**Hand-over note: visit to a packaging-equipment house**

They sell from a catalogue to small packing shops that still open cartons by hand. They want a collaborative six-axis robot arm on a floor pedestal, with a tool that picks up a flat case blank and squares it. It works beside people, without a fence. They expect 5,000 arms a year. Most leave bare; the pedestal and the case tool are wanted only in tens.

What they need:

- Reach of 1300 mm from the base's axis to the last joint's axis.
- 10 kg at the tool face with the tool counted in, at least 4 kg of it for the work.
- Base and shoulder turn at 120°/s, the other joints at 180°/s. All turn a full turn each way, except the elbow: 140° each way is enough.
- Return to a taught point within ±0.1 mm.
- Forces on the tool measured up to 100 N and 10 N m.
- If power fails, neither arm nor case may fall.
- The bare arm weighs 40 kg at most, so that two fitters can lift it.
- Its mounting face stands 700 to 900 mm above the floor, to suit their magazines. The pedestal is anchored and stays within 850 mm square.
- Smallest blank: main panel 450 mm long from the crease and 180 mm wide, next panel 270 mm long from the crease.
- Their control box gives 48 V and 615 W at most. The shops have air at 6 bar.
- Tool face to ISO 9409-1-50-4-M6; safety to ISO 10218-1.
- Indoors, two shifts a day, with board dust and splashes: IP54 for the arm.
- The arm should cost no more than €8,000 to make.

How it is made, and by whom, is open.

## Design

## What 10 kg at 1300 mm asks

The load alone puts 10 × 9.81 × 1.30 = 128 N m on the shoulder. With the arm's own weight I estimate 241 N m at the shoulder and 111 N m at the elbow. Tool and case together centre about 120 mm beyond the flange, up to 265 mm from wrist 1's axis: 26 N m there, and about 3 more from the wrist itself. That pose also puts the load about 145 mm further out, so shoulder and elbow need 255 and 125 N m. The base lifts nothing, but must start about 30 kg m².

| Axis | Needs, N m | Motor × 101 × 0.7 | Rated / peak |
|---|---|---|---|
| Base | reaches 120°/s in 0.35 s at 180 | 3.9 → 276 | 270 / 380 |
| Shoulder | 255 | 3.9 → 276 | 270 / 380 |
| Elbow | 125 | 1.9 → 134 | 130 / 170 |
| Wrists 1 to 3 | up to about 29 | 0.55 → 39 | 35 / 55 |

## Choices that set the layout

| Choice | Taken | Weighed | Why it loses |
|---|---|---|---|
| Joint sizes | three | one large size | gear and motor weigh 3.89 kg, not 0.85; three at the wrist add about 107 N m, and the shoulder needs 362 |
| | | six sizes | six sets of gears, motors and dies, against the cost aim |
| Reducer | strain wave, 101:1 | planetary with 3′ of play | 1300 × 0.00087 = 1.1 mm at the tool |
| Forearm | beside the upper arm | in one plane | bent by 140°, the tubes' centre lines start about 65 mm apart and need 54 + 42.5 = 96.5 |
| Air hoses | outside | through the joints | two 6 mm hoses fill the wrist's 12 mm bore |
| Folding drive | air cylinder | electric motor | 4.7 N m at 180°/s is 14.8 W; the tool socket gives 14.4 W |

Side by side, the tubes' centre lines are 136.7 mm apart and their walls clear each other by 40 mm.

## One joint, three times over

Housings are Ø150, Ø120 and Ø90. Wrist 1 uses the small module in a housing 15 mm longer. From the output inward come flange, seal, gear with crossed roller bearing, frameless motor, brake and board. The roller bearing carries the tilting load; its rating must be confirmed with the gear's supplier.

The motor shaft is hollow. A tube inside it turns with the output and brings the output's angle back to the board. Each joint therefore has an encoder on the motor and one on the output, and two processors check each other. ISO 10218-1 leads me there.

## Tubes that stay stiff

The upper tube is Ø108 × 3. At 380 N m it sees 380,000 / 25,300 = 15 MPa, so stiffness decides, provided the welds at its ends bear that at every cycle; their fatigue must still be worked out. The forearm's Ø85 × 2.5 tube would bend 2.5 times as far in its place. Long cast limbs would need two more dies. Stock tube with turned ends welded on serves the cost aim better.

## Holding on when the power goes

A spring lifts a pin between three teeth on the motor shaft; a solenoid holds it down while there is power. The toothed star sits in a friction clutch, so it slips when a tooth strikes at speed. If shoulder and elbow slipped at 455 and 200 N m, they would keep only 260 and 114 N m once friction fell from 0.35 to 0.2: barely enough for the 255, and too little for the 125. With a tenth to spare for stopping the arm, they must hold at least 1.1 × 255 × 0.35 / 0.2 = 491 and 1.1 × 125 × 0.35 / 0.2 = 241 N m when new. Their wave washers therefore press with 380 and 255 N, and the clutches slip at 505 and 247 N m.

Shims set this in steps of 0.1 mm, so single clutches may reach 550 and 265 N m. Beside the weaker springs, that adds only about 20 N to a tooth's blow of 1.7 kN, and the star sees 1265 MPa of the 1400 at which it yields. That is a thin margin on a calculated blow, so repeated stops at full speed must be tried. The gears see up to 550 / 0.7 = 786 and 265 / 0.7 = 379 N m for a moment; their supplier must confirm that they bear it.

The price is some sag. The shaft may turn up to 120° before a tooth meets the pin. That is 1.2° at the shoulder, or 27 mm at full reach; elbow and wrist 1 can add about 17 mm.

## Feeling and folding the case

Behind the tool face, four strain-gauged spokes carry the hub. Nothing else rigid bridges them.

The tool has a beam with eight Ø56 cups and a hinged wing with six Ø40 cups. Each pair of cups has its own ejector, so a leaking pair does not rob the others. The cylinder pushes 188 N on a 30 mm lever at both ends of its stroke: 5.6 N m, or 28 N at the wing's tip. Midway the lever is 42 mm and the tip pushes with 40 N, under the 65 N that ISO/TS 15066 allows on a face. But the wing's near edge, 49 mm from the hinge, pushes with up to 8.0 / 0.049 = 163 N, over the 140 N for a finger. A guard must close that gap, or a regulator lower the cylinder's pressure.

The hinge must stay behind the blank. The wing therefore slides about 70 mm over the panel as it folds (36 + 34 mm from hinge to crease). Its vacuum is shut off meanwhile and returns at the end. Both vacuum valves are open without power, so the case stays gripped while there is air.

## Wires inside, air outside

Power and bus run from board to board through the joints. As far as the last drive board, each pole is split into thin wires. All are tied on both sides of the joint. A full turn asks 142 mm of free length in the large joints, which have 160 mm. The small ones ask up to 105 and have at least 107, which is tight: a joint must be cycled through full turns before release.

The two air hoses are held on every link, with one loop to each joint.

## Materials and processes

| Pieces | Material | Process and what it asks |
|---|---|---|
| Housings, elbow bend, foot | A356 | gravity die casting, then machining; sand cores in housings and bend, as the large port is Ø138 behind a Ø122 mouth |
| Caps | PP | injection moulding; 2° draft |
| Arm tubes, flared ends | 6061-T6 | sawn; turned; welded |
| Output flanges, sensor body, tool flange | 7075-T6 | turned, drilled or milled |
| Cable tubes | 6061-T6 | turned |
| Motor shafts | 42CrMo4 | turned, seal track hardened, ground |
| Brake stars, seal carriers | 42CrMo4, DC01 | stamped, hardened and tempered; drawn |
| Cooling plates, cable holders | 5052-H32, DX51D | stamped, tabs bent up |
| Thermal pads, gaskets | silicone, foam | die cut |
| Column, gussets, beam, wing | 6063-T6 | sawn extrusions |
| Pedestal plates | 6061-T6 | laser cut, drilled |
| Tool adapter, saddle, fork | 6061-T6 | sawn and milled, as only tens are needed |

Gears, motors, bearings, seals, encoder rings, solenoids, cups, valves and the cylinder are bought.

## Building and servicing

Each joint is built and its brake slip tested on the bench. The arm then grows upward from the foot. A dowel clocks each seam, radial screws close it and a rubber band covers them. Wires go through before the next seam closes. A cap comes off to reach its board; the output encoder ring returns to its zero on a flat.

## Check against the brief

- **Reach:** met; 612.7 + 571.55 + 119.85 = 1304 mm.
- **Payload:** to be tested. The margins are thin, 255 of 270 N m at the shoulder and 125 of 130 at the elbow, and 100 mm more overhang takes up to another 10. The tool is estimated at 5 kg, leaving 5 for the work. The torques rest on estimated weights and must be worked out again from weighed parts.
- **Speed:** missed by shoulder and elbow with the full load at full stretch, because the joints share 615 W. The shoulder lifts 180 N m at 120°/s, but 270 N m only up to 80°/s. The same power, 377 W at the joint, gives the elbow 120 N m at 180°/s, where it needs 125. Does the buyer accept this, or can the box give 615 × 255 / 180 = 871 W for the shoulder alone? At 48 V that is 18 A, so the 15 A fuse must grow and the leads, laid out for 12.8 A, be checked. Base and wrists need only 377 and 91 W; their top speed is to be tested.
- **Travel:** met by each joint in itself, ±360° and ±160° at the elbow; missed by the shoulder on the pedestal, where the elbow meets the column if the upper arm swings straight down. May its travel end short of the column there?
- **±0.1 mm; 100 N and 10 N m:** all to be tested. The full 10 kg, held out level 120 mm beyond the flange, already gives 12 N m, which alone would use up a range of 10. As the gauges lie 23 mm behind the tool face, they see up to 98 × 0.143 + 100 × 0.023 + 10 = 26.3 N m and 98 + 100 = 198 N. The gain of their amplifiers is therefore set for 27 N m and 200 N at once. That makes the steps coarser; whether they are still fine enough must be tried.
- **Power failure:** missed by the case once the air runs out; the arm is to be tested with worn facings. The arm sags as above. The case stays gripped while there is air, but the wing swings open at the pace of its throttles. As the compressor stops too, an air receiver behind a non-return valve must feed the ejectors until the case is taken off by hand. At a guessed 14 l/min for each of the seven, and falling from 6 to 4 bar, it needs 7 × 14 / 2 = 49 l for every minute, so it stands beside the pedestal; how many minutes it must last is still to be settled.
- **Arm mass:** met, 33.5 of 40 kg.
- **Pedestal:** met; 12 + 760 + 15 = 787 mm high, 760 mm square, with four anchor holes. The pull on the anchors must still be worked out.
- **Blank:** met; the beam covers 403 × 152 mm from the crease, and the open wing, with its end buffers, reaches 238 mm beyond it.
- **Supply:** met; 48 V, with the box holding the joints to 615 W, and 6 bar air. Open: the column's vacuum valve needs a 24 V output; has the buyer's box one?
- **Tool face:** met; Ø63 spigot, Ø31.5 recess, four M6 and a Ø6 pin on a Ø50 circle.
- **IP54, ISO 10218-1:** missed by the wing's near edge, which needs the guard or regulator named above; otherwise to be tested. At full reach 120°/s is 2.7 m/s, so contact forces must be measured and the speed beside people set by them.
- **Two shifts:** missed by the air hoses, otherwise to be tested. Near a full turn, the hose loops at the shoulder and wrists flex or twist more than such hose likes. Programs that go there every cycle will wear them early. The loops must grow until a full turn keeps within the hose maker's limits; whether they then catch on the arm or on people must be tried over the whole travel.
- **Cost:** not costed; quotes for 5,000 a year must be summed against the €8,000. Three joint sizes, stock tubes and stamped small parts serve it.

The large housing and the elbow bend have heavy corners that may hold small voids, so their first castings should be X-rayed.

The model that follows still lacks the receiver, the longer loops and the wing's guard or regulator. All must be in before release; without the receiver, the case could fall.

design.py (build123d, millimetres) builds the pieces and their assembly, and ends with product, the parts list, where each made piece names the folder of its shop programs. Its other words: bodies: what moves as one, the first standing still; joins: how the copies of a body hold; joints: a tree, each at 0 in the pose drawn; stops: copies that meet at the end of a range; loops: pins that close a linkage; couples: gears, screws, belts and cables; followers: pushed along until they touch; springs: their two ends; order: each copy with the way it comes from, and how far; show: about six seconds of the product at work; stands: false if it is held, hung or bolted down; mounted: what a wall, door or bench holds; yearly: how many are made in a year; spec: the ratings, loads, sizes and flows of such a product; drives: what moves each axis; tools: tool points with their payload; harnesses: wires and cables with their ends, holds and runs, cut to length. Part 1 of 4:

FILE: design.py
"""Six-axis collaborative arm of 1300 mm reach on a slotted pedestal, with a hinged suction tool that erects cases."""
import math
from collections import defaultdict
from dataclasses import dataclass, replace
from functools import cache

from build123d import *


# ---------------------------------------------------------------- axes
SHOULDER_HEIGHT = 180.7
UPPER_ARM = 612.7
FOREARM = 571.55
UPPER_ARM_OFFSET = 176  # sideways of axis 1
FOREARM_OFFSET = 39.3
WRIST_1_OFFSET = 174.15
WRIST_2_OFFSET = 119.85
WRIST_3_OFFSET = 116.55
POSE = {"base": -90, "shoulder": -45.5, "elbow": -87.5, "wrist 1": 90, "wrist 2": -92, "wrist 3": -57}
TRAVEL = {**dict.fromkeys(POSE, 360), "elbow": 160}  # each way; the elbow's module turns 360 too, but the arm meets itself

# ---------------------------------------------------------------- joint modules
SEAM = 1.5  # between a housing and the piece that it turns
BAND_T, BAND_STRETCH = 1.5, 0.8  # the band's bore is this much under its seat
SLIDE_RING_T = 1.3
PORT_STEP = 0.5  # the side port is this much slimmer in radius than the barrel
BLEND = 6
RIM_SLANT = 16
RIM_OVER_PORT = 2
LIP_T, LIP_W = 4, 6  # the shoulder in a mouth
DOWEL_D, DOWEL_L, DOWEL_GRIP = 3, 8, 0.01  # clocks each seam; all dowels are m6, in holes reamed this much under
SINK = 0.3  # of countersunk heads under the band
LEAD_IN = 0.5
SPIGOT_PLAY, SLIP, BOND, PRESS = 0.1, 0.05, 0.06, 0.035  # on diameter: seams, pilots, glued seats, and the cam on its ground seat
CAST_FILLET, CAST_DRAFT = 2, 1.5
BEARING_W, BEARING_SECTION, BEARING_GRIP, BEARING_BOND = 7, 6, 0.012, 0.03
GLUE_BAND_W = 3  # holds retaining compound between the two pressed lands of the rear journal
GUIDE_W, GUIDE_RELIEF = 4, 0.4  # the bearing that steadies the cable tube in the motor shaft
CARRIER_T, CARRIER_DEPTH, CARRIER_BEND, CARRIER_PLAY, SEAL_W = 1, 9.5, 2, 0.4, 4  # the drawn wall between gear and motor, and both lip seals
KEY_DEPTH, KEY_OVER_FLOOR = 1.5, 5.5  # the stator's keyway, and the dowel in it
BOSS_WALL, DECK_T, BEARING_BOSS_H = 4, 4.5, 9  # round the stator and the rear bearing
WASHER_H, CLUTCH_H, WASHER_PRELOAD = 1, 2.2, 0.3  # working heights of the wave washers, and how far they are drawn into what they press
WAVE_STRIP, WAVE_GAP = 0.5, 10  # the brake's friction washer: thickness, degrees between its ends
FACING_T, PRESSURE_T, SHIM_T, CLUTCH_W, CLUTCH_PLAY = 0.5, 0.8, 0.5, 4, 0.2  # the rings of the brake's clutch; width and play are radial
KEYWAY_W, KEYWAY_DEPTH = 3, 1  # in the motor shaft, for the pressure ring's tab
STAR_T, STAR_TEETH, STAR_RING, STAR_ROOT_W, STAR_TIP_W, STAR_FILLET = 2, 3, 4.5, 9, 3, 15
STAR_PLAY, STAR_TO_STEM, STAR_ROOM, STAR_UNDER = 0.1, 1.3, 1, 0.8  # on the shaft, beside the released pin, and milled free round and under the star
PIN_D, PIN_COLLAR_D, PIN_COLLAR_H, PIN_GUIDE, PIN_LIFT, PIN_ANGLE = 5, 11, 3, 15.5, 3, 120
PIN_STEM_D, PIN_UNDER_STAR, PIN_OVER_BUSH = 3, 0.5, 0.3  # the collar stays off the bush, so that the plunger seats on its pole
PIN_BUSH_D, PIN_BUSH_L, PIN_BUSH_GRIP, PIN_BUSH_PROUD, PIN_BOSS_D = 8, 16, 0.02, 0.5, 14  # press-fit bush DIN 179
SPRING_D, SPRING_WIRE, SPRING_COILS, SPRING_FITTED, SPRING_FREE = 4.4, 0.35, 11, 9, 18  # 1.9 N released, 1.25 N engaged
SOLENOID_D, SOLENOID_L, SOLENOID_THREAD, SOLENOID_PITCH, PLUNGER_D = 13, 18, 8, 0.75, 5.5
ARMATURE_D, ARMATURE_FROM, ARMATURE_TO = 7, 2, 9
PLATE_T, SPACER_T, PAD_T, BOARD_T, HOLDER_T = 3, 1, 1.25, 1.6, 1.5  # the board lies on spacers, and squeezes the pad by a fifth
SPACER_D, SPACER_COLLAR, SPACER_BORE, SPACER_PILOT, PILOT_SEAT, HOLDER_STUD = 5, 6.5, 3.2, 1, 1.2, 12  # the spacers are pressed into the cooling plate, and centre it on the posts
RING_H, RING_GAP, RING_WEB, RING_PLAY = 4, 1.4, 1.5, 0.02  # encoder rings: each runs 0.5 from its reader, which is 0.9 high
RING_HUB_H, RING_HUB_WALL, RING_FLAT = 6, 7.5, 0.2  # the output ring's hub, and the flat on the cable tube
RING_SCREW, RING_SCREW_L, RING_SCREW_Z = 2.5, 8, 3.8
RING_SETTING = 0.7  # the output ring stays clear of the tube's shoulder: it is set to its reader with a feeler, and its screw holds it there
POST_W, POST_ANGLES = 8, (90, 205, 322)
LUG_H, LUG_SPOT_D, LUG_SPOT = 7, 6.8, 0.5  # spot-faced lugs for the standoffs of the cap
LEAD_SLOT, LEAD_SLOT_RISE = 12, 7  # open along the axis, so that the motor's leads go in ahead of the stator
TAB_W, TAB_HOOK, TAB_HOOK_H, TAB_TIES = 5, 2, 3, 4  # two ties, so far apart, clamp each feed to an upright tab under its hook
HOLDER_BEND, HOLDER_TAB, HOLDER_KNEE = 1.5, 2.2, 10.5  # the holder's tab and the knee of its arms lie so far beside the axis
PLATE_BEND, PLATE_TAB_Y, PLATE_TIE = 4, 2, 10
MOUNT_L, MOUNT_W, MOUNT_H = 14, 10, 5  # the tie mounts in the ends of both arm tubes
CAP_DRAFT, CAP_CROWN, CAP_BEAD, CAP_BEAD_H = 2, 1, 1.8, 2.6
CAP_SKIRT, CAP_SKIRT_PLAY = (0.8, 4.4), 0.4  # the bead reaches down over gasket and rim: so far at the port, and opposite it
CAP_RIB_R, CAP_RIB_PROUD = 2.2, 0.7
CAP_WELL_D, CAP_WELL_DEPTH, CAP_WELL_FLOOR, CAP_SCREW_INSET = 6.6, 6.5, 2, 8
CAP_RELIEF_D, CAP_RELIEF_H = 7, 16  # room in the cap's wall for the corners of a standoff
GASKET_T, GASKET_FITTED, GASKET_W = 2, 1.35, 3.2  # closed-cell foam, squeezed by a third
SEAL_WASHER_T = 0.5  # under each screw of a cap
CAP_STANDOFFS, HOLDER_STANDOFFS = (15, 30, 40, 50), (10, 25)
CLEARANCE = {2.5: 2.9, 3: 3.4, 4: 4.5, 5: 5.5, 6: 6.6, 8: 9}
PITCH = {2.5: 0.45, 3: 0.5, 4: 0.7, 5: 0.8, 6: 1, 8: 1.25}


@dataclass(frozen=True)
class Module:
    """One size of joint. Z runs from the housing's output face to the cap; the side port looks along +X."""
    name: str
    d: float
    axis: float  # height of the port's axis
    port: float  # from the joint's axis to the port's face
    back: float  # from the port's axis to the top of the cap
    band: float
    cap_edge: float
    cap_angles: tuple
    cap_ribs: tuple
    wall: float
    cap_wall: float
    spigot: float
    screw: int
    seam_screws: tuple  # count, length
    gear_screws: tuple
    flange_screws: tuple
    frame: int
    gear_d: float
    gear_circle: float
    spline_d: float
    spline_circle: float
    spline_t: float
    web: float  # height of the output flange's inner face
    seat: float  # height of the gear's seat in the housing
    bulkhead: float
    stator_d: float
    stack: float
    overhang: float
    gap_d: float
    rotor_bore: float
    journal: float
    tail: float
    circlip: tuple  # groove diameter, thickness
    clutch: tuple  # the brake's nested friction washers: waves, count, free height of one
    shim_d: float
    shaft_bore: float
    tube_d: float
    tube_bore: float
    guide_d: float
    encoder: tuple  # ring diameter, pole pairs of the outer track, pole width
    key_angle: float  # a key reaches the output ring's screw from here: over the low side of the rim, or through the side port
    tie: float  # from the cable holder up to the lower tie on its tab
    pin_r: float
    post_r: float
    board_r: float
    motor: tuple  # N m, A rms in each phase
    drive: tuple  # rated and peak N m, degrees a second
    grams: tuple  # gear, motor
    holder_h: int = HOLDER_STANDOFFS[0]
    pocket_y: float | None = None  # the cored pockets under the side port begin so far to each side of its middle

    r = property(lambda s: s.d / 2)
    collar = property(lambda s: s.d - 2 * BAND_T)
    throat = property(lambda s: s.spigot - 2 * LIP_W)
    port_room = property(lambda s: (s.r - s.wall - 1.5, s.port - s.band - LIP_T))  # radius and length, up to the mouth's shoulder
    dowel_r = property(lambda s: (s.spigot - LIP_W) / 2)
    pitch_d = property(lambda s: round(2.54 * s.frame))
    bearing_d = property(lambda s: s.journal + 2 * BEARING_SECTION)
    shaft_bearing = property(lambda s: (s.journal, s.bearing_d, BEARING_W))
    guide_bearing = property(lambda s: (s.neck, s.guide_d, GUIDE_W))
    race = property(lambda s: s.web + s.spline_t)  # where the main bearing begins
    hat = property(lambda s: s.seat - CARRIER_T)  # where the flexspline ends
    land = property(lambda s: s.journal + 5)  # the track of the inner seal
    seal_z = property(lambda s: s.seat - CARRIER_DEPTH + CARRIER_BEND)
    floor = property(lambda s: s.seat + s.bulkhead)
    stack_z = property(lambda s: s.seat + s.overhang + 1.5)
    deck = property(lambda s: s.stack_z + s.stack + s.overhang + 1.5)
    slot_x = property(lambda s: s.gap_d / 2 + 2)
    key_z = property(lambda s: s.floor + KEY_OVER_FLOOR)
    guide_z = property(lambda s: s.deck + 1)
    neck = property(lambda s: s.tube_d - 1)  # both ends of the cable tube
    star_r = property(lambda s: s.pin_r - PIN_STEM_D / 2 - STAR_TO_STEM)
    star_z = property(lambda s: s.deck + BEARING_BOSS_H + 1)
    pressure_z = property(lambda s: s.star_z + STAR_T + FACING_T)
    shim_z = property(lambda s: s.pressure_z + PRESSURE_T + CLUTCH_H)
    pin_z = property(lambda s: s.star_z - PIN_UNDER_STAR - PIN_COLLAR_H)  # the top of the bush
    solenoid_r = property(lambda s: min(s.pin_r, s.board_r - SOLENOID_D / 2))
    plate_z = property(lambda s: s.star_z + 9)
    board_z = property(lambda s: s.plate_z + PLATE_T + SPACER_T)
    board_top = property(lambda s: s.board_z + BOARD_T)
    board_flat = property(lambda s: s.board_r - 7.5)
    tongue = property(lambda s: s.board_flat + 6)  # where the wires pass the cooling plate, beside its tab
    ring_d = property(lambda s: s.encoder[0])
    ring_z = property(lambda s: s.board_top + RING_GAP)
    reader_r = property(lambda s: s.encoder[1] * s.encoder[2] / math.pi - 1.8)  # midway between the two tracks
    hub_z = property(lambda s: s.web - 14.5)
    dish_d = property(lambda s: s.spline_circle + 1.5 * s.screw + 2)
    rim = property(lambda s: s.r + RIM_OVER_PORT - s.r * math.tan(math.radians(RIM_SLANT)))  # above the port's axis
    cap_face = property(lambda s: s.rim + GASKET_FITTED / math.cos(math.radians(RIM_SLANT)))
    cap_foot = property(lambda s: s.rim - (s.r + 4) * math.tan(math.radians(RIM_SLANT)))
    cap_seat = property(lambda s: s.back - CAP_WELL_DEPTH - CAP_WELL_FLOOR)


LARGE_AXIS, SMALL_PORT, BEND_IN, BEND_OUT, BEND_RADIUS = 84, 57, 73, 73, 62
MEDIUM_AXIS = UPPER_ARM_OFFSET - FOREARM_OFFSET - BEND_IN - SEAM
LARGE = Module("Large", d=150, axis=LARGE_AXIS, port=UPPER_ARM_OFFSET - LARGE_AXIS - SEAM, back=90, band=13, cap_edge=12, cap_angles=(30, 90, 150, 210, 270, 330), cap_ribs=(),
               wall=4.5, cap_wall=3, spigot=134, screw=5, seam_screws=(12, 16), gear_screws=(12, 35), flange_screws=(12, 30),
               frame=32, gear_d=142, gear_circle=132, spline_d=110, spline_circle=100, spline_t=14, web=8, seat=50, bulkhead=10,
               stator_d=100, stack=29, overhang=6, gap_d=72, rotor_bore=51, journal=40, tail=35, circlip=(33, 1.5), clutch=(4, 3, 2.1), shim_d=45, shaft_bore=29, tube_d=26, tube_bore=20,
               guide_d=32, encoder=(56, 64, 1.28), key_angle=185, tie=25, pin_r=55.5, post_r=57, board_r=62, motor=(3.9, 16), drive=(270, 380, 120), grams=(2700, 1190))
MEDIUM = Module("Medium", d=120, axis=MEDIUM_AXIS, port=73, back=72, band=11, cap_edge=10, cap_angles=(45, 135, 225, 315), cap_ribs=(),
                wall=4, cap_wall=2.5, spigot=102, screw=4, seam_screws=(10, 16), gear_screws=(8, 30), flange_screws=(12, 25),
                frame=25, gear_d=110, gear_circle=102, spline_d=85, spline_circle=77, spline_t=10, web=6, seat=39, bulkhead=9,
                stator_d=76, stack=23, overhang=5, gap_d=56, rotor_bore=44, journal=30, tail=25, circlip=(23.9, 1.2), clutch=(3, 2, 2.8), shim_d=35, shaft_bore=21, tube_d=19, tube_bore=14,
                guide_d=24, encoder=(35, 32, 1.5), key_angle=185, tie=7, pin_r=43.5, post_r=45, board_r=50, motor=(1.9, 12), drive=(130, 170, 180), grams=(1250, 565), pocket_y=29)
SMALL = Module("Small", d=90, axis=WRIST_2_OFFSET - SMALL_PORT - SEAM, port=SMALL_PORT, back=55, band=9, cap_edge=7.5, cap_angles=(60, 180, 300), cap_ribs=(110, 180, 250),
               wall=3.5, cap_wall=2.2, spigot=78, screw=3, seam_screws=(8, 10), gear_screws=(8, 25), flange_screws=(12, 20),
               frame=20, gear_d=84, gear_circle=77, spline_d=68, spline_circle=60, spline_t=8.5, web=5, seat=32, bulkhead=8.5,
               stator_d=60, stack=11, overhang=4.5, gap_d=43, rotor_bore=33, journal=25, tail=22, circlip=(21, 1.2), clutch=(3, 1, 2.8), shim_d=30, shaft_bore=18, tube_d=16, tube_bore=12,
               guide_d=21, encoder=(35, 32, 1.5), key_angle=9, tie=8, pin_r=35, post_r=36.5, board_r=40.5, motor=(0.55, 4), drive=(35, 55, 180), grams=(640, 210), pocket_y=24)
LONG = replace(SMALL, axis=WRIST_1_OFFSET - FOREARM_OFFSET - SMALL_PORT - SEAM, holder_h=HOLDER_STANDOFFS[1], pocket_y=None)  # wrist 1: the small module in a longer housing

# Sockets on a drive board: angle and share of the board's radius
SOCKETS = {"J1": (36, 0.72), "J3": (67, 0.6), "J2": (268, 0.8), "J4": (236, 0.8), "J5": (347, 0.62), "J6": (153, 0.76)}
POWER_PAIRS = {"Large": {"J1": 3, "J2": 3}, "Medium": {"J1": 3, "J2": 2}, "Small": {"J1": 2, "J2": 2}}  # pins to each pole of the latching power sockets

# ---------------------------------------------------------------- foot, tubes, bend
FOOT_D, FOOT_SKIRT, FOOT_BORE = 190, 16, 140
FOOT_H = SHOULDER_HEIGHT - LARGE.axis - SEAM
FOOT_CIRCLE, FOOT_HOLE, FOOT_PIN = 170, 8.5, 8
FOOT_POCKET_Z, FOOT_POCKET_R = 20, 8.5
FOOT_SOCKET_Z, FOOT_SOCKET_R, FOOT_SOCKET_THREAD, FOOT_SOCKET_SPOT = 34, 84, 16, 24
SOCKET_BAR, SOCKET_TIE = 38, 32  # the tie bar behind the base socket
UPPER_TUBE_D, FOREARM_TUBE_D = 108, 85
UPPER_TUBE_WALL, FOREARM_TUBE_WALL, TUBE_LAP, LAP_WALL = 3, 2.5, 8, 2
FLARE_LAND = 2
SHOULDER_FLARE, ELBOW_FLARE, BEND_FLARE, WRIST_FLARE = 30, 16, 26, 12
UPPER_TUBE_L = UPPER_ARM - LARGE.port - MEDIUM.port - SHOULDER_FLARE - ELBOW_FLARE
FOREARM_TUBE_L = FOREARM - BEND_OUT - SMALL.port - BEND_FLARE - WRIST_FLARE
STRAP_W, STRAP_T, STRAP_EYE = 25, 2, 13
UPPER_STRAPS, FOREARM_STRAPS = (205, 502), (140, 478)  # from the axis before
UPPER_EYES, FOREARM_EYES = 115, (-41, 120)  # angles round the tube
SLANTED_EYE_W, EYE_SLANT = 8, 60  # the last strap's eye, behind the forearm, points into the loop of wrist 1
HOSE_MOUNT_W, HOSE_MOUNT_T, HOSE_PAIR_D = 20, 2, 12
HOSE_MOUNTS = {"base": (285, 30, -6), "wrist 2": (100, 18, 60), "wrist 3": (180, 62, 30)}  # angle round the housing, height on it, and slant of the hoses

# ---------------------------------------------------------------- tool flange, ISO 9409-1-50-4-M6
FLANGE_L = WRIST_3_OFFSET - SMALL.axis - SEAM
FLANGE_SPIGOT, FLANGE_SPIGOT_H, FLANGE_RECESS, FLANGE_RECESS_H, FLANGE_CIRCLE, FLANGE_PIN = 63, 6.5, 31.5, 6, 50, 6
FLANGE_DISC_T, FLANGE_BACK = 3, 15
SENSOR_L = FLANGE_L - FLANGE_SPIGOT_H - FLANGE_DISC_T - GASKET_FITTED
SENSOR_LEDGE, SENSOR_BORE, SENSOR_ROOM = 21, 54, 80
SPOKE_Z, SPOKE_T, SPOKE_W, HUB_D, HUB_BORE, HUB_CIRCLE = 27, 8, 4.5, 32, 12, 23
SPOKE_ANGLES, SPOKE_FILLET, FOIL_T = (45, 135, 225, 315), 2.5, 0.3
LEAF_T, LEAF_SLOT, LEAF_ARC = 1.2, 4, 26  # each spoke ends on a leaf, which a slot frees for so many degrees to each side
LEAF_RELIEF_R, LEAF_RELIEF_W, LEAF_RELIEF_ARC = 28.5, 8, 24.5  # the board's ledge is milled away under each leaf
FOIL_TAB_R, FOIL_TAB_L, FOIL_TAB_H = 21, 5, 6  # the foil is folded down both flanks of each spoke
HUB_DOWEL_D, HUB_DOWEL_L, HUB_DOWEL_R, HUB_DOWEL_ANGLES = 4, 12, 12, (0, 120)  # they carry the torque, and let the flange on one way only
TOOL_BOARD_D, TOOL_BOARD_CIRCLE, TOOL_BOARD_ANGLES = 65, 59, (0, 90, 180)
TOOL_FEED_ANGLE, TOOL_FEED_TIE, TOOL_FEED_PLUG, TIE_HOLE, TIE_HOLE_PITCH = 45, 8, 25, 3, 6.5  # the feed is tied to the board on its way to the plug
FOIL_TAIL = (24, 135)  # radius and angle at which the gauges' tail passes the board
TOOL_SOCKET_Z, TOOL_SOCKET_R, TOOL_SOCKET_FLAT = 29, 42, 14

# ---------------------------------------------------------------- pedestal
FLOOR_SIZE, FLOOR_T, ANCHOR_INSET, ANCHOR_D = 760, 12, 40, 14
COLUMN, COLUMN_H = 160, 760
SLOTS = (-60, -20, 20, 60)
SLOT_W, SLOT_LIP, SLOT_DEPTH, SLOT_ROOM = 8, 4.5, 12.2, 20  # profile groove 8
COLUMN_BORES = [(a * u, b * v) for u, v in ((60, 20), (20, 60)) for a in (1, -1) for b in (1, -1)]
TOP_SIZE, TOP_T, TOP_CORNER = 190, 15, 10
GUSSET_LEG, GUSSET_T, GUSSET_BOX, GUSSET_FLAT, GUSSET_WALL, GUSSET_ARCH = 118, 5, 90, 29, 3.5, 43
GUSSET_ROWS, GUSSET_ACCESS, GUSSET_ROOT, GUSSET_EDGE = (19, 104), 15, 4, 1.5
TIE_MOUNTS, TIE_H, TIE_BASE, TIE_SCREW, TIE_SLANT = (213, 432, 663), 11, 5, 14, 70
VALVE_TIE_Z, REAR_TIE_SLANT = 305, -10
MOUNTING_Z = FLOOR_T + COLUMN_H + TOP_T

# ---------------------------------------------------------------- suction tool: X along the beam, Z out of the flange
ADAPTER_L, ADAPTER_W, ADAPTER_H, ADAPTER_BASE, ADAPTER_PILOT, CHEEK = 68, 64, 76, 12, 4, 8
CHEEK_SCREW_X, CHEEK_SCREW_Z = 19, 66
SADDLE_W, LAP_W, LAP_H = 50, 49, 20.5  # adapter and saddle are milled where they lap
SADDLE_H, SADDLE_SCREWS = 48, [(x, y) for x in (-22, 22) for y in (-8, 8)]
BEAM_FROM, BEAM_TO, BEAM_W, BEAM_H, BEAM_WALL, BEAM_FACE = -286, 115, 152, 51, 3, 140
BEAM_CUPS_X, BEAM_CUP_Y, BEAM_CUP_D, CUP_PROUD = [-234 + 103 * k for k in range(4)], 35, 56, 4.5
BEAM_SCREWS_X, BEAM_EDGE = (-234, -79.5, 75), 4
CUP_PLATE_Z, CUP_PLATE_T = 104, 10
END_PLATE_T, END_SCREW_Y = 13, 50
HINGE_X, HINGE_Z, PIVOT_D, BUSH_D, CRANK = 151, 104, 8, 10, 30  # the pin lies in a fork behind the end plate, clear of the blank
FORK_W, FORK_H, FORK_GAP, FORK_BASE, FORK_SCREW_Y = 30, 24, 12.6, 8, 10.5
LEVER_T, LEVER_SCREWS = 10, (60, 95)
EAR_T, EAR_FROM, EAR_BUSH_L = 7.6, 17, 6  # the lever is thinned for the clevis
WING_X, WING_Z, WING_L, WING_T, WING_W, WING_WALL = -34, 49, 152, 38, 126, 3  # from the hinge
WING_CUPS_Z, WING_CUP_Y, WING_CUP_D, WING_CUP_HOLE = (79, 125, 171), 33, 40, 42
WING_BUFFER_Y = 50
BEAM_STEM, WING_STEM = 5, 22
STROKE = 2 * CRANK
CYLINDER_L, CLEVIS_L, ROD_OUT, ROD_NUT_H = 71 + STROKE, 32, 30, 4  # ISO 6432, bore 20
CYLINDER_X = HINGE_X + CRANK - CLEVIS_L - ROD_OUT - STROKE - CYLINDER_L
CYLINDER_Z, CYLINDER_PORTS = HINGE_Z - CRANK, (28, CYLINDER_L - 8)
PORT_FACE, THROTTLE_PORT = 14, (0, -12, 9)
FOOT_BRACKET_SCREWS = (-10, 10)
G18, G18_PITCH = 9.73, 0.907  # G1/8
FITTING_H, FITTING_REACH, HOSE_D, HOSE_BORE, PUSHED_IN = 14, 15, 4, 2.5, 8
EJECTOR_D, EJECTOR_L, SPLITTER_L, HOSE_FORK_L, HOSE_FORK_PITCH = 14, 70, 38, 40, 12
NEEDLE_VALVE_PORT, HOSE_TIE_W, HOSE_TIE_T = (20, 0, 11), 4.8, 1.3
VALVE_L, VALVE_W, VALVE_H, VALVE_SCREWS = 70, 15, 24, (-30, 30)
WING_VALVE_AT, WING_VACUUM_VALVE_AT = (-182, -52), (-182, -15)
VACUUM_VALVE_Z, VACUUM_VALVE_W, VACUUM_VALVE_SCREWS, VACUUM_VALVE_PORT = 545, 30, (-20, 20), (VALVE_L / 2 + 4, 14, 14)  # on the far side of the column
MANIFOLD_AT, MANIFOLD_PORTS = (-182, 10), [9 * k - 22.5 for k in range(6)]
SWITCHES = ((-85, 58), (36, 58), (82, -60))  # two watch the beam, and the last the wing
VALVE_PORTS, SWITCH_L, SWITCH_PORTS, SWITCH_SCREWS = (-16, 0, 16), 40, (-6, 6), (-15, 15)
CABLE_TIE_HOLES = ((-114, -8), (-100, -8))
BEAM_MOUNT_X, BEAM_MOUNT_Z, BEAM_MOUNT_SLANT = -105, 104, 30  # the hoses are tied to the beam's far side
ROOTED = (Align.CENTER, Align.CENTER, Align.MIN)
HUNG = (Align.CENTER, Align.CENTER, Align.MAX)


# ================================================================ sketches and patterns
def polar(radius, angle):
    return radius * math.cos(math.radians(angle)), radius * math.sin(math.radians(angle))


def bolt_circle(d, count, start=None):
    """Evenly spaced points, half a step off the X axis unless a start is given."""
    return [polar(d / 2, (180 / count if start is None else start) + 360 * k / count) for k in range(count)]


def corners(points):
    """Turns rows of (diameter, z, chamfer, arc radius from the row before) into (radius, z, arc radius)."""
    rows = [(*p, 0, 0)[:4] for p in points]
    spots = [Vector(d / 2, z) for d, z, _, _ in rows]
    out = []
    for k, (_, _, size, arc) in enumerate(rows):
        ends = [spots[k] + (other - spots[k]).normalized() * size for other in (spots[k - 1], spots[(k + 1) % len(spots)])] if size else [spots[k]]
        out += [(end.X, end.Y, 0 if n else arc) for n, end in enumerate(ends)]
    return out


def half_section(points):
    """The half section of a round piece, in the XZ plane."""
    rows = corners(points)
    with BuildSketch(Plane.XZ) as half:
        with BuildLine():
            for a, b in zip(rows[-1:] + rows, rows):
                RadiusArc(a[:2], b[:2], b[2]) if b[2] else Line(a[:2], b[:2])
        make_face()
    return half.sketch


def sleeve(bore, d, low, high):
    return half_section([(bore, low), (d, low), (d, high), (bore, high)])


def turned(points):
    with BuildPart() as piece:
        revolve(half_section(points), Axis.Z)
    return piece.part


def plain_ring(bore, d, height, edge=0):
    return turned([(bore, 0, edge), (d, 0, edge), (d, height, edge), (bore, height, edge)])


def port_face(s):
    """A mouth's frame: Z points out of it, and its dowel hole lies on +Y."""
    return Pos(s.port, 0, s.axis) * Rot(Y=90)


def rim_plane(height):
    return Plane(Pos(0, 0, height) * Rot(Y=-RIM_SLANT))


def seam_screw_seats(s, d=None):
    """The ring of radial screws in a mouth's frame; each Z points outward, from the head's face unless a diameter is given."""
    count = s.seam_screws[0]
    start = 90 + 180 / count
    return [Rot(Z=start + 360 * k / count) * Pos(d / 2 if d else s.collar / 2 - SINK, 0, -s.band / 2) * Rot(Y=90) for k in range(count)]


def cap_posts(s):
    """(x, y, length) of each standoff that carries the cap: the shortest whose foot lies under the rim."""
    spots = [polar(s.r - CAP_SCREW_INSET, angle) for angle in s.cap_angles]
    return [(x, y, next(n for n in CAP_STANDOFFS if s.cap_seat - n < s.rim + x * math.tan(math.radians(RIM_SLANT)) - 3)) for x, y in spots]


def board_posts(s):
    return [polar(s.post_r, angle) for angle in POST_ANGLES]


@cache
def mouth(s):
    """What is cut away to make a mouth: the bore for a spigot, the seat of the band, the screw holes and the dowel hole."""
    head = 1.12 * s.screw
    with BuildPart() as cut:
        revolve(half_section([(0, -s.band), (s.spigot, -s.band), (s.spigot, -LEAD_IN), (s.spigot + 2 * LEAD_IN, 0), (s.collar, 0),
                              (s.collar, -s.band), (s.d + 2, -s.band), (s.d + 2, 5), (0, 5)]), Axis.Z)
        with Locations(*seam_screw_seats(s)):
            Cylinder(CLEARANCE[s.screw] / 2, (s.collar - s.spigot) / 2 + 1, align=HUNG)
            with Locations((0, 0, 1 + SINK)):
                Cone(1, head + 1 + SINK, head + SINK, align=HUNG)
        with Locations((0, s.dowel_r, 1 - s.band)):
            Cylinder(DOWEL_D / 2 + 0.05, LIP_T + 1.5, align=HUNG)
    return cut.part


# ================================================================ housings and caps
@cache
def housing_skin(s, stock=0):
    """The T of barrel and side port, cut off at a slant for the cap; stock is added on its three end faces."""
    with BuildPart() as skin:
        with Locations((0, 0, -2 * BLEND)):
            Cylinder(s.r, s.axis + s.d, rotation=(0, 0, 180), align=ROOTED)
        with BuildSketch(Plane((0, 0, s.axis), x_dir=(0, 0, -1), z_dir=(1, 0, 0))):
            Circle(s.r - PORT_STEP)
        extrude(amount=s.port + stock)
        fillet([edge for edge in skin.edges() if edge.geom_type not in (GeomType.LINE, GeomType.CIRCLE)], BLEND)
        split(bisect_by=rim_plane(s.axis + s.rim + stock), keep=Keep.BOTTOM)
        split(bisect_by=Plane.XY.offset(-stock), keep=Keep.TOP)
    return skin.part


@cache
def port_pockets(s):
    """They core out the two corners between the gear's wall, the side port's wall and its shoulder."""
    radius, length = s.port_room
    with BuildPart() as pockets:
        with BuildSketch():
            with Locations((length, s.pocket_y)):
                Rectangle(length, radius, align=(Align.MAX, Align.MIN))
        extrude(amount=s.floor)
        draft(pockets.faces().filter_by(Axis.Z, reverse=True), Plane.XY.offset(s.floor), -CAST_DRAFT)
        with Locations(Pos(0, 0, s.axis) * Rot(Y=-90)):
            Cylinder(radius, 2 * s.port, mode=Mode.INTERSECT)
        gear_wall = s.gear_d / 2 + s.wall
        Cone(gear_wall + s.floor * math.tan(math.radians(CAST_DRAFT)), gear_wall, s.floor, align=ROOTED, mode=Mode.SUBTRACT)
        fillet([edge for edge in pockets.edges() if edge.center().Z < s.floor - 1], CAST_FILLET)
        mirror(about=Plane.XZ)
    return pockets.part


@cache
def housing_room(s, stock=0):
    """The cored room behind the bulkhead, round the motor's boss; stock is left on the seats in it."""
    inner, deck, top = s.r - s.wall, s.deck + DECK_T - 0.5, s.deck + BEARING_BOSS_H
    with BuildPart() as room:
        with Locations((0, 0, s.floor)):
            Cylinder(inner, s.axis + s.d, rotation=(0, 0, 180), align=ROOTED)
        for radius, length in (s.port_room, (s.throat / 2, s.port + 3)):
            with BuildSketch(Plane((0, 0, s.axis), x_dir=(0, 0, -1), z_dir=(1, 0, 0))):
                Circle(radius)
            extrude(amount=length)
        split(bisect_by=Plane.XY.offset(s.floor), keep=Keep.TOP)
        if s.pocket_y:
            add(port_pockets(s))
        boss = [row for d, low, high in ((s.stator_d + 2 * BOSS_WALL, s.floor, deck), (s.bearing_d + 2 * BOSS_WALL, deck, top))
                for row in ((d + 2 * CAST_FILLET, low), (d, low + CAST_FILLET, 0, CAST_FILLET), (d, high))]
        revolve(half_section([(0, s.floor), *boss, (0, top)]), Axis.Z, mode=Mode.SUBTRACT)
        with BuildSketch():  # boss for the brake pin's bush, run into the wall where that is near
            with Locations(Rot(Z=PIN_ANGLE) * Pos(s.pin_r, 0)):
                Circle(PIN_BOSS_D / 2)
                if s.pin_r + PIN_BOSS_D / 2 > inner:
                    Rectangle(s.r - s.pin_r, PIN_BOSS_D - 2, align=(Align.MIN, Align.CENTER))
        extrude(amount=s.pin_z, mode=Mode.SUBTRACT)
        with BuildSketch():  # posts for the cooling plate, each a rib from the boss to the wall where there is one
            for angle in POST_ANGLES:
                with Locations(Rot(Z=angle) * Pos(s.post_r, 0)):
                    Circle(POST_W / 2)
                    if polar(1, angle)[0] < 0.1:
                        Rectangle(s.r - 1 - s.post_r, POST_W / 2, align=(Align.MIN, Align.CENTER))
        extrude(amount=s.plate_z - 1, mode=Mode.SUBTRACT)
        with Locations(*board_posts(s)):
            Cylinder(POST_W / 2, s.plate_z + stock, align=ROOTED, mode=Mode.SUBTRACT)
        for angle, (_, _, length) in zip(s.cap_angles, cap_posts(s)):  # lugs for the cap's standoffs
            with BuildSketch(Plane.XY.offset(s.axis + s.cap_seat - length - LUG_H)):
                with Locations(Rot(Z=angle) * Pos(s.r, 0)):
                    SlotCenterToCenter(2 * CAP_SCREW_INSET, POST_W)
            extrude(amount=LUG_H + LUG_SPOT, mode=Mode.SUBTRACT)
    return room.part


def housing_bore(s):
    """Seats of seal and gear, stator, and rear bearing, from the output face inward."""
    winding_room, pocket, shoulder = s.stator_d - 3, s.bearing_d + BEARING_BOND, s.deck + BEARING_W
    return [(s.gear_d + 2 * LEAD_IN, 0), (s.gear_d, LEAD_IN), (s.gear_d, s.seat), (s.stator_d + BOND, s.seat, LEAD_IN), (s.stator_d + BOND, s.stack_z + s.stack),
            (winding_room, s.stack_z + s.stack), (winding_room, s.deck), (pocket, s.deck, LEAD_IN), (pocket, shoulder),
            (s.bearing_d - 6, shoulder), (s.bearing_d - 6, s.deck + BEARING_BOSS_H + 1)]


def lead_slot(s):
    """Heights of the middles of its two round ends."""
    return s.stack_z + s.stack + LEAD_SLOT_RISE, s.deck + DECK_T


def housing(s):
    with BuildPart() as piece:
        add(housing_skin(s))
        add(housing_room(s), mode=Mode.SUBTRACT)
        bore = housing_bore(s)
        revolve(half_section([(0, 0), *bore, (0, bore[-1][1])]), Axis.Z, mode=Mode.SUBTRACT)
        with Locations(port_face(s)):
            add(mouth(s), mode=Mode.SUBTRACT)
        low, high = lead_slot(s)
        with BuildSketch(Plane.YZ.offset(s.slot_x)):
            with Locations((0, (low + high) / 2)):
                SlotCenterToCenter(high - low, LEAD_SLOT, rotation=90)
        extrude(amount=s.stator_d / 2 + BOSS_WALL + 1 - s.slot_x, mode=Mode.SUBTRACT)
        with Locations(Pos(s.stator_d / 2 + BOSS_WALL + 1, 0, s.key_z) * Rot(Y=90)):
            Cylinder((DOWEL_D - DOWEL_GRIP) / 2, BOSS_WALL + 2, align=HUNG, mode=Mode.SUBTRACT)
        with Locations((0, 0, s.star_z - STAR_UNDER)):
            Cylinder(s.star_r + STAR_ROOM, s.plate_z - s.star_z + 1, align=ROOTED, mode=Mode.SUBTRACT)
        with Locations(*[(x, y, s.seat) for x, y in bolt_circle(s.gear_circle, s.gear_screws[0])]):
            Cylinder(s.screw / 2, s.bulkhead + 2, align=ROOTED, mode=Mode.SUBTRACT)
        lugs = [(x, y, s.axis + s.cap_seat - length) for x, y, length in cap_posts(s)]
        with Locations(*lugs):
            Cylinder(LUG_SPOT_D / 2, 2 * LUG_SPOT, align=ROOTED, mode=Mode.SUBTRACT)
        with Locations(*[(x, y, s.plate_z) for x, y in board_posts(s)], *lugs):
            Cylinder(1.5, LUG_H + 1, align=HUNG, mode=Mode.SUBTRACT)
        with Locations(*[(x, y, s.plate_z) for x, y in board_posts(s)]):
            Cylinder(SPACER_D / 2, PILOT_SEAT, align=HUNG, mode=Mode.SUBTRACT)
        with Locations((*polar(s.pin_r, PIN_ANGLE), s.pin_z)):
            for d, depth in ((PIN_COLLAR_D + 0.5, PIN_BUSH_PROUD), (PIN_BUSH_D - PIN_BUSH_GRIP, PIN_BUSH_L), (PIN_D, PIN_GUIDE + SPRING_FITTED)):
                Cylinder(d / 2, depth, align=HUNG, mode=Mode.SUBTRACT)
    return piece.part


def cap_dome(s, inset):
    """Half section of the cap's outside, or of its inside; the origin is where the port's axis crosses the joint's."""
    low, top = s.cap_foot, s.back - inset
    shoulder = (s.r - inset - (top - CAP_CROWN - low) * math.tan(math.radians(CAP_DRAFT)), top - CAP_CROWN)
    with BuildSketch(Plane.XZ) as half:
        with BuildLine():
            Polyline((0, top), (0, low), (s.r - inset, low), shoulder)
            TangentArc((0, top), shoulder, tangent=(1, 0))
        make_face()
        fillet(half.vertices().sort_by_distance(shoulder)[0], s.cap_edge - inset)
    return half.sketch


def rim_ellipse(s, grow):
    """Half axes of an outline on the slanted rim that is round when seen along the axis."""
    return (s.r + grow) / math.cos(math.radians(RIM_SLANT)), s.r + grow


def skirt_plane(s):
    """The lower edge of the cap."""
    near, far = CAP_SKIRT
    slant = math.atan(math.tan(math.radians(RIM_SLANT)) + (far - near) / s.d)
    return Plane(Pos(0, 0, s.cap_face - (near + far) / 2) * Rot(Y=-math.degrees(slant)))


@cache
def cap_skin(s):
    """The cap's outside: rounded bead, dome, ribs, and wells for the screw heads."""
    lean = math.tan(math.radians(CAP_DRAFT))
    with BuildPart() as skin:
        for rise in (-6, CAP_BEAD_H):
            with BuildSketch(rim_plane(s.cap_face + rise)):
                Ellipse(*rim_ellipse(s, CAP_BEAD - rise * lean))
        loft()
        fillet(skin.faces().filter_by(GeomType.PLANE).sort_by(Axis.Z)[-1].edges(), CAP_BEAD - 0.3)
        revolve(cap_dome(s, 0), Axis.Z)
        for angle in s.cap_ribs:
            with Locations(Rot(Z=angle) * Pos(s.r + CAP_RIB_PROUD - CAP_RIB_R, 0, s.cap_foot) * Rot(Y=-CAP_DRAFT) * Rot(Z=180)):
                Cone(CAP_RIB_R, CAP_RIB_R - 0.3, s.back - s.cap_edge - CAP_CROWN - s.cap_foot, align=ROOTED)
        split(bisect_by=skirt_plane(s), keep=Keep.TOP)
        with Locations(*[(x, y, s.cap_seat) for x, y, _ in cap_posts(s)]):
            Cone(CLEARANCE[3] / 2, CLEARANCE[3] / 2 + 0.05, CAP_WELL_FLOOR, align=ROOTED, mode=Mode.SUBTRACT)
            with Locations((0, 0, CAP_WELL_FLOOR)):
                Cone(CAP_WELL_D / 2, CAP_WELL_D / 2 + 0.3, CAP_WELL_DEPTH, align=ROOTED, mode=Mode.SUBTRACT)
    return skin.part


@cache
def cap_room(s):
    with BuildPart() as room:
        for drop in (0, 7):
            with BuildSketch(rim_plane(s.cap_face - drop)):
                Ellipse(*rim_ellipse(s, CAP_SKIRT_PLAY + drop * math.tan(math.radians(CAP_DRAFT))))
        loft()
        revolve(cap_dome(s, s.cap_wall), Axis.Z)
        with Locations(*[(x, y, s.cap_seat) for x, y, _ in cap_posts(s)]):
            Cone(CAP_WELL_D / 2 + 2, CAP_WELL_D / 2 + 2.4, CAP_WELL_DEPTH + CAP_WELL_FLOOR, align=ROOTED, mode=Mode.SUBTRACT)
            Cone(CAP_RELIEF_D / 2 + 0.3, CAP_RELIEF_D / 2, CAP_RELIEF_H, align=HUNG)
    return room.part


def cap(s):
    with BuildPart() as piece:
        add(cap_skin(s))
        add(cap_room(s), mode=Mode.SUBTRACT)
    return piece.part


def cap_gasket(s):
    """Self-adhesive on the side of the housing."""
    with BuildPart() as piece:
        with BuildSketch():
            Ellipse(*rim_ellipse(s, 0))
            Ellipse(*rim_ellipse(s, -GASKET_W), mode=Mode.SUBTRACT)
        extrude(amount=GASKET_T)
    return piece.part


def band(s):
    """Stretched over the screws of a seam."""
    return plain_ring(s.collar - BAND_STRETCH, s.d, s.band)


def slide_ring_section(s):
    return [(s.spigot + 0.3, 0), (s.d - 1, 0), (s.d - 1, SLIDE_RING_T), (s.spigot + 0.3, SLIDE_RING_T)]


def slide_ring(s):
    return turned(slide_ring_section(s))


# ================================================================ inside a joint
def output_flange_section(s):
    end, spigot, pocket = -SEAM - s.band, s.spigot - SPIGOT_PLAY, s.web - BEARING_W - WASHER_H
    return [(s.tube_bore, s.hub_z, 1), (s.dish_d, s.hub_z), (s.dish_d, end), (spigot, end, LEAD_IN), (spigot, s.web + 1.5, LEAD_IN),
            (s.spline_d + SLIP, s.web + 1.5, 0.3), (s.spline_d + SLIP, s.web), (s.bearing_d, s.web, LEAD_IN), (s.bearing_d, pocket),
            (s.neck, pocket, 0.3), (s.neck, s.hub_z + 1.5), (s.tube_bore, s.hub_z + 1.5)]


def output_flange(s):
    """Screwed to the gear's output; its hard anodised rim runs in the seal and is the spigot for the next piece."""
    with BuildPart() as piece:
        revolve(half_section(output_flange_section(s)), Axis.Z)
        revolve(sleeve(s.bearing_d + 6, s.dish_d, s.hub_z, 1), Axis.Z, mode=Mode.SUBTRACT)
        with Locations(*bolt_circle(s.spline_circle, s.flange_screws[0], 0)):
            Cylinder(CLEARANCE[s.screw] / 2, s.web, align=ROOTED, mode=Mode.SUBTRACT)
        with Locations(*[Pos(0, 0, -SEAM) * at for at in seam_screw_seats(s, s.spigot)]):
            Cylinder(s.screw / 2, (s.spigot - s.dish_d) / 2 + 1, align=HUNG, mode=Mode.SUBTRACT)
        with Locations((0, s.dowel_r, -SEAM - s.band)):
            Cylinder((DOWEL_D - DOWEL_GRIP) / 2, 6, align=ROOTED, mode=Mode.SUBTRACT)
    return piece.part


def cable_tube_section(s):
    low, shoulder, top, seat = s.hub_z + 1.5, s.ring_z - RING_SETTING, s.ring_z + RING_HUB_H, s.neck + BEARING_GRIP
    return [(s.tube_bore, low), (s.neck - BOND, low, 0.3), (s.neck - BOND, s.guide_z - 1), (seat, s.guide_z), (seat, s.guide_z + GUIDE_W), (s.tube_d, s.guide_z + GUIDE_W),
            (s.tube_d, shoulder), (s.neck - RING_PLAY, shoulder), (s.neck - RING_PLAY, top, 0.3), (s.tube_bore, top)]


def cable_tube(s):
    """Lines the motor shaft and carries the output's angle back to the board; the flat for the ring's screw lies on +Y."""
    with BuildPart() as piece:
        revolve(half_section(cable_tube_section(s)), Axis.Z)
        with Locations((0, s.neck / 2 - RING_FLAT, s.ring_z + RING_WEB)):
            Box(s.tube_d, 2, RING_HUB_H, align=(Align.CENTER, Align.MIN, Align.MIN), mode=Mode.SUBTRACT)
    return piece.part


def motor_shaft_section(s):
    journal, low, top, guide = s.journal + BEARING_GRIP, s.web - BEARING_W, s.board_z - RING_GAP - RING_WEB, s.guide_z + GUIDE_W + 1
    cam, rotor, tail, way_in = s.journal + 3 + PRESS, s.rotor_bore - BOND, s.tail - BOND, s.guide_d + GUIDE_RELIEF
    return [(way_in, low, 0.3), (journal, low, LEAD_IN), (journal, s.web), (cam, s.web, 0.3), (cam, s.race), (s.land, s.race, 0.3), (s.land, s.stack_z - 2),
            (s.rotor_bore + 3, s.stack_z - 2), (s.rotor_bore + 3, s.stack_z), (rotor, s.stack_z), (rotor, s.stack_z + s.stack, LEAD_IN), (s.journal + 3, s.stack_z + s.stack),
            (s.journal + 3, s.deck), (journal, s.deck), (journal, s.star_z - FACING_T, 0.3), (tail, s.star_z - FACING_T), (tail, top, LEAD_IN), (s.shaft_bore, top),
            (s.shaft_bore, guide), (s.guide_d, guide), (s.guide_d, s.guide_z - 1), (way_in, s.guide_z - 2)]


def circlip_groove(s):
    """Diameter, lower flank and width."""
    return s.circlip[0], s.shim_z + SHIM_T - 0.1, s.circlip[1] + 0.1


def glue_band(s):
    """Diameter, lower and upper edge; it lies under the middle of the rear bearing."""
    low = s.deck + (BEARING_W - GLUE_BAND_W) / 2
    return s.journal - BOND, low, low + GLUE_BAND_W


def motor_shaft(s):
    d, low, width = circlip_groove(s)
    band, *edges = glue_band(s)
    with BuildPart() as piece:
        revolve(half_section(motor_shaft_section(s)), Axis.Z)
        revolve(sleeve(d, s.journal, low, low + width), Axis.Z, mode=Mode.SUBTRACT)
        revolve(sleeve(band, s.land, *edges), Axis.Z, mode=Mode.SUBTRACT)
        with BuildSketch(Plane.XZ.offset(KEYWAY_DEPTH - s.tail / 2)):
            with Locations((0, (s.pressure_z + s.board_z) / 2)):
                SlotCenterToCenter(s.board_z - s.pressure_z, KEYWAY_W, rotation=90)
        extrude(amount=-KEYWAY_DEPTH, mode=Mode.SUBTRACT)
    return piece.part


def brake_star(s):
    """Clamped between two dry facings, so that it slips when a tooth strikes the pin at speed. The tapered teeth and the ring spring together:
    that blow gives 1.7 kN and 1265 MPa at most, and the steel yields at 1400."""
    hub = s.tail / 2 + STAR_RING
    root = STAR_ROOT_W / 2 + STAR_RING * (STAR_ROOT_W - STAR_TIP_W) / 2 / (s.star_r - hub)
    with BuildPart() as piece:
        with BuildSketch() as flat:
            Circle(hub)
            with PolarLocations(0, STAR_TEETH, PIN_ANGLE - 180 / STAR_TEETH):
                Polygon((s.tail / 2, -root), (s.star_r, -STAR_TIP_W / 2), (s.star_r, STAR_TIP_W / 2), (s.tail / 2, root), align=None)
            fillet(flat.vertices().filter_by(lambda v: math.hypot(v.X, v.Y) < hub + 1 and abs(v.Y) > 0.01), STAR_FILLET)
            fillet(flat.vertices().filter_by(lambda v: math.hypot(v.X, v.Y) > s.star_r - 1), 1)
            Circle(s.tail / 2 + STAR_PLAY, mode=Mode.SUBTRACT)
        extrude(amount=STAR_T)
    return piece.part

def pressure_ring(s):
    """Spreads the force of the wave washers over the upper facing; its tab keeps it turning with the shaft."""
    with BuildPart() as piece:
        with BuildSketch() as flat:
            Circle(s.tail / 2 + CLUTCH_W)
            Circle(s.tail / 2 + STAR_PLAY, mode=Mode.SUBTRACT)
            with Locations((0, s.tail / 2 - KEYWAY_DEPTH + STAR_PLAY)):
                Rectangle(KEYWAY_W - STAR_PLAY, CLUTCH_W / 2, align=(Align.CENTER, Align.MIN))
            fillet(flat.vertices().filter_by(lambda v: 0.01 < v.Y < s.tail / 2 - KEYWAY_DEPTH / 2), 0.3)
        extrude(amount=PRESSURE_T)
    return piece.part


def carrier_side(s, inset, bore, d):
    """One face of the seal carrier from the middle outward: that toward the motor or, a thickness in, that toward the gear."""
    floor, face, wall = -CARRIER_DEPTH - inset, -inset, s.bearing_d + 2 * inset
    punch, die = CARRIER_BEND + inset, CARRIER_BEND + CARRIER_T - inset
    return [(bore, floor, 0, 0), (wall - 2 * punch, floor, 0, 0), (wall, floor + punch, 0, -punch), (wall, face - die, 0, 0), (wall + 2 * die, face, 0, die), (d, face, 0, 0)]


def seal_carrier(s):
    """Keeps the gear's grease out of the motor: its flange lies under the flexspline, with flange sealant, and its cup holds the inner seal."""
    bore, d = s.land + 1.5, s.gear_d - CARRIER_PLAY
    with BuildPart() as piece:
        for inset, mode in ((CARRIER_T, Mode.ADD), (0, Mode.SUBTRACT)):
            revolve(half_section([*carrier_side(s, inset, bore, d), (d, 1), (bore, 1)]), Axis.Z, mode=mode)
        with Locations(*bolt_circle(s.gear_circle, s.gear_screws[0])):
            Hole(CLEARANCE[s.screw] / 2)
    return piece.part


def brake_pin_section():
    guide, top = PIN_D - SLIP, SMALL.plate_z - SMALL.pin_z
    return [(0, -PIN_GUIDE), (guide, -PIN_GUIDE, 0.3), (guide, PIN_OVER_BUSH), (PIN_COLLAR_D, PIN_OVER_BUSH), (PIN_COLLAR_D, PIN_COLLAR_H, 0.3),
            (PIN_STEM_D, PIN_COLLAR_H), (PIN_STEM_D, top, LEAD_IN), (0, top)]


def make_brake_pin():
    """Its collar rises between the star's teeth when the solenoid lets go. The bush alone guides it: the plunger's flat face only pushes on its stem."""
    return turned(brake_pin_section())


def make_brake_spring():
    return plain_ring(SPRING_D - 2 * SPRING_WIRE, SPRING_D, SPRING_FITTED)


def deck_outline(s, bore):
    """The outline that plate, pad and board share: a flat for the wires, and notches where the cap's lugs reach in."""
    with BuildSketch() as flat:
        Circle(s.board_r)
        with Locations((s.board_flat, 0)):
            Rectangle(s.d, s.d, align=(Align.MIN, Align.CENTER), mode=Mode.SUBTRACT)
        if s.board_r > s.r - CAP_SCREW_INSET - POST_W / 2:
            with Locations(*[Rot(Z=angle) * Pos(s.r, 0) for angle in s.cap_angles]):
                SlotCenterToCenter(2 * CAP_SCREW_INSET, POST_W + 2, mode=Mode.SUBTRACT)
        fillet(flat.vertices().filter_by(lambda v: math.hypot(v.X, v.Y) > s.board_r - 0.01), 1.5)
        Circle(bore / 2, mode=Mode.SUBTRACT)
        with Locations(*board_posts(s)):
            Circle(1.6, mode=Mode.SUBTRACT)
    return flat.sketch


def socket_windows(s):
    """Room for the legs of the board's sockets."""
    with BuildSketch() as windows:
        for ref, (angle, share) in SOCKETS.items():
            with Locations(Rot(Z=angle) * Pos(share * s.board_r, 0)):
                if pairs := POWER_PAIRS[s.name].get(ref):
                    RectangleRounded(7.5, 3 * pairs + 6, 1.5)
                else:
                    SlotOverall({"J4": 11 if s is SMALL else 7, "J5": 15}.get(ref, 7), 5, rotation=90)
    return windows.sketch


def plate_tab(s):
    """Root, thickness, bend radius and height of a tab; the root is where its bend begins."""
    return (s.tongue - PLATE_T / 2 - PLATE_BEND, PLATE_TAB_Y), PLATE_T, PLATE_BEND, PLATE_TIE + 1.5 * TAB_TIES + TAB_HOOK_H


def holder_tab(s):
    return (-HOLDER_TAB - HOLDER_T - HOLDER_BEND, 0), HOLDER_T, HOLDER_BEND, s.tie + 1.5 * TAB_TIES + TAB_HOOK_H


def tab_outline(length):
    """From the origin along X, with the hook that keeps the ties on toward +Y."""
    half, neck = TAB_W / 2, length - TAB_HOOK_H
    with BuildSketch() as flat:
        Polygon((0, -half), (length, -half), (length, half + TAB_HOOK), (neck, half + TAB_HOOK), (neck, half), (0, half), align=None)
        fillet(flat.vertices().filter_by(lambda v: v.X > 1), 0.9)
    return flat.sketch


def with_tab(outline, root, t, radius, height):
    """A flat piece with a tab bent up from it."""
    x, y = root
    with BuildPart() as piece:
        extrude(outline, amount=t)
        with BuildSketch(Plane.YZ.offset(x)):
            with Locations((y, t / 2)):
                Rectangle(TAB_W, t)
        revolve(axis=Axis((x, y, t + radius), (0, -1, 0)), revolution_arc=90)
        extrude(Plane((x + radius + t, y, t + radius), x_dir=(0, 0, 1), z_dir=(-1, 0, 0)) * tab_outline(height - t - radius), amount=t)
    return piece.part


def cooling_plate_outline(s):
    with BuildSketch() as flat:
        add(deck_outline(s, s.ring_d + 3))
        with Locations(plate_tab(s)[0]):
            Rectangle(PLATE_T, TAB_W, align=(Align.MAX, Align.CENTER))
        add(socket_windows(s), mode=Mode.SUBTRACT)
        with Locations(polar(s.solenoid_r, PIN_ANGLE)):
            Circle(SOLENOID_THREAD / 2, mode=Mode.SUBTRACT)
        with Locations(*board_posts(s)):
            Circle(SPACER_D / 2, mode=Mode.SUBTRACT)
    return flat.sketch


def cooling_plate(s):
    """Takes the power stage's heat to the housing, carries the solenoid, and holds the feed by the side port."""
    return with_tab(cooling_plate_outline(s), *plate_tab(s))


def board_spacer_section():
    grip, pilot, end = SPACER_D + PRESS, SPACER_D - SPIGOT_PLAY, -PLATE_T - SPACER_PILOT
    return [(SPACER_BORE, end), (pilot, end, 0.3), (pilot, 0.2 - PLATE_T), (grip, 0.6 - PLATE_T), (grip, 0), (SPACER_COLLAR, 0), (SPACER_COLLAR, SPACER_T), (SPACER_BORE, SPACER_T)]


def make_board_spacer():
    return turned(board_spacer_section())


def solenoid_notch(s):
    with BuildSketch() as notch:
        with Locations(Rot(Z=PIN_ANGLE) * Pos(s.solenoid_r + 10, 0)):
            SlotCenterToCenter(20, SOLENOID_D + 1.5)
    return notch.sketch


def thermal_pad(s):
    with BuildPart() as piece:
        with BuildSketch():
            add(deck_outline(s, s.ring_d + 3))
            add(socket_windows(s), mode=Mode.SUBTRACT)
            add(solenoid_notch(s), mode=Mode.SUBTRACT)
            with Locations(*[Rot(Z=angle) * Pos(s.post_r + 5, 0) for angle in POST_ANGLES]):
                SlotCenterToCenter(10, 7, mode=Mode.SUBTRACT)
        extrude(amount=PAD_T)
    return piece.part


def drive_board(s):
    with BuildPart() as piece:
        with BuildSketch():
            add(deck_outline(s, s.tube_d + 1.2))
            add(solenoid_notch(s), mode=Mode.SUBTRACT)
        extrude(amount=BOARD_T)
    return piece.part


def cable_holder_outline(s):
    knee, posts = Vector(-HOLDER_KNEE, 0), board_posts(s)[:2]
    with BuildSketch() as flat:
        for post in posts:
            SlotCenterPoint((knee + Vector(post)) / 2, post, POST_W)
        with Locations(holder_tab(s)[0]):
            Rectangle(POST_W / 2, TAB_W, align=(Align.MAX, Align.CENTER))
        with Locations(*posts):
            Circle(CLEARANCE[3] / 2, mode=Mode.SUBTRACT)
    return flat.sketch


def cable_holder(s):
    """A bridge on two standoffs that holds the feed on the joint's axis, high in the cap, so that it has a long way to twist."""
    return with_tab(cable_holder_outline(s), *holder_tab(s))


def make_large_housing():
    return housing(LARGE)


def make_medium_housing():
    return housing(MEDIUM)


def make_small_housing():
    return housing(SMALL)


def make_large_cap():
    return cap(LARGE)


def make_medium_cap():
    return cap(MEDIUM)


def make_small_cap():
    return cap(SMALL)


def make_large_cap_gasket():
    return cap_gasket(LARGE)


def make_medium_cap_gasket():
    return cap_gasket(MEDIUM)


def make_small_cap_gasket():
    return cap_gasket(SMALL)


def make_large_band():
    return band(LARGE)


def make_medium_band():
    return band(MEDIUM)


def make_small_band():
    return band(SMALL)


def make_large_slide_ring():
    return slide_ring(LARGE)


def make_medium_slide_ring():
    return slide_ring(MEDIUM)


def make_small_slide_ring():
    return slide_ring(SMALL)


def make_large_output_flange():
    return output_flange(LARGE)


def make_medium_output_flange():
    return output_flange(MEDIUM)


def make_small_output_flange():
    return output_flange(SMALL)


def make_large_cable_tube():
    return cable_tube(LARGE)


def make_medium_cable_tube():
    return cable_tube(MEDIUM)


def make_small_cable_tube():
    return cable_tube(SMALL)


def make_large_motor_shaft():
    return motor_shaft(LARGE)


def make_medium_motor_shaft():
    return motor_shaft(MEDIUM)


def make_small_motor_shaft():
    return motor_shaft(SMALL)


def make_large_seal_carrier():
    return seal_carrier(LARGE)


def make_medium_seal_carrier():
    return seal_carrier(MEDIUM)


def make_small_seal_carrier():
    return seal_carrier(SMALL)


def make_large_brake_star():
    return brake_star(LARGE)


def make_medium_brake_star():
    return brake_star(MEDIUM)


def make_small_brake_star():
    return brake_star(SMALL)


def make_large_pressure_ring():
    return pressure_ring(LARGE)


def make_medium_pressure_ring():
    return pressure_ring(MEDIUM)


def make_small_pressure_ring():
    return pressure_ring(SMALL)


def make_large_cooling_plate():
    return cooling_plate(LARGE)


def make_medium_cooling_plate():
    return cooling_plate(MEDIUM)


def make_small_cooling_plate():
    return cooling_plate(SMALL)


def make_large_thermal_pad():
    return thermal_pad(LARGE)


def make_medium_thermal_pad():
    return thermal_pad(MEDIUM)


def make_small_thermal_pad():
    return thermal_pad(SMALL)


def make_large_drive_board():
    return drive_board(LARGE)


def make_medium_drive_board():
    return drive_board(MEDIUM)


def make_small_drive_board():
    return drive_board(SMALL)


def make_large_cable_holder():
    return cable_holder(LARGE)


def make_medium_cable_holder():
    return cable_holder(MEDIUM)


def make_small_cable_holder():
    return cable_holder(SMALL)


def make_wrist_1_housing():
    return housing(LONG)


# ================================================================ bought units of a joint
def make_circular_spline(s):
    with BuildPart() as piece:
        revolve(half_section([(s.pitch_d + 1, s.web), (s.spline_d, s.web, LEAD_IN), (s.spline_d, s.race), (s.pitch_d + 1, s.race)]), Axis.Z)
        with Locations(*bolt_circle(s.spline_circle, s.flange_screws[0], 0)):
            Cylinder(CLEARANCE[s.screw] / 2, s.seat, align=ROOTED, mode=Mode.SUBTRACT)
    return piece.part
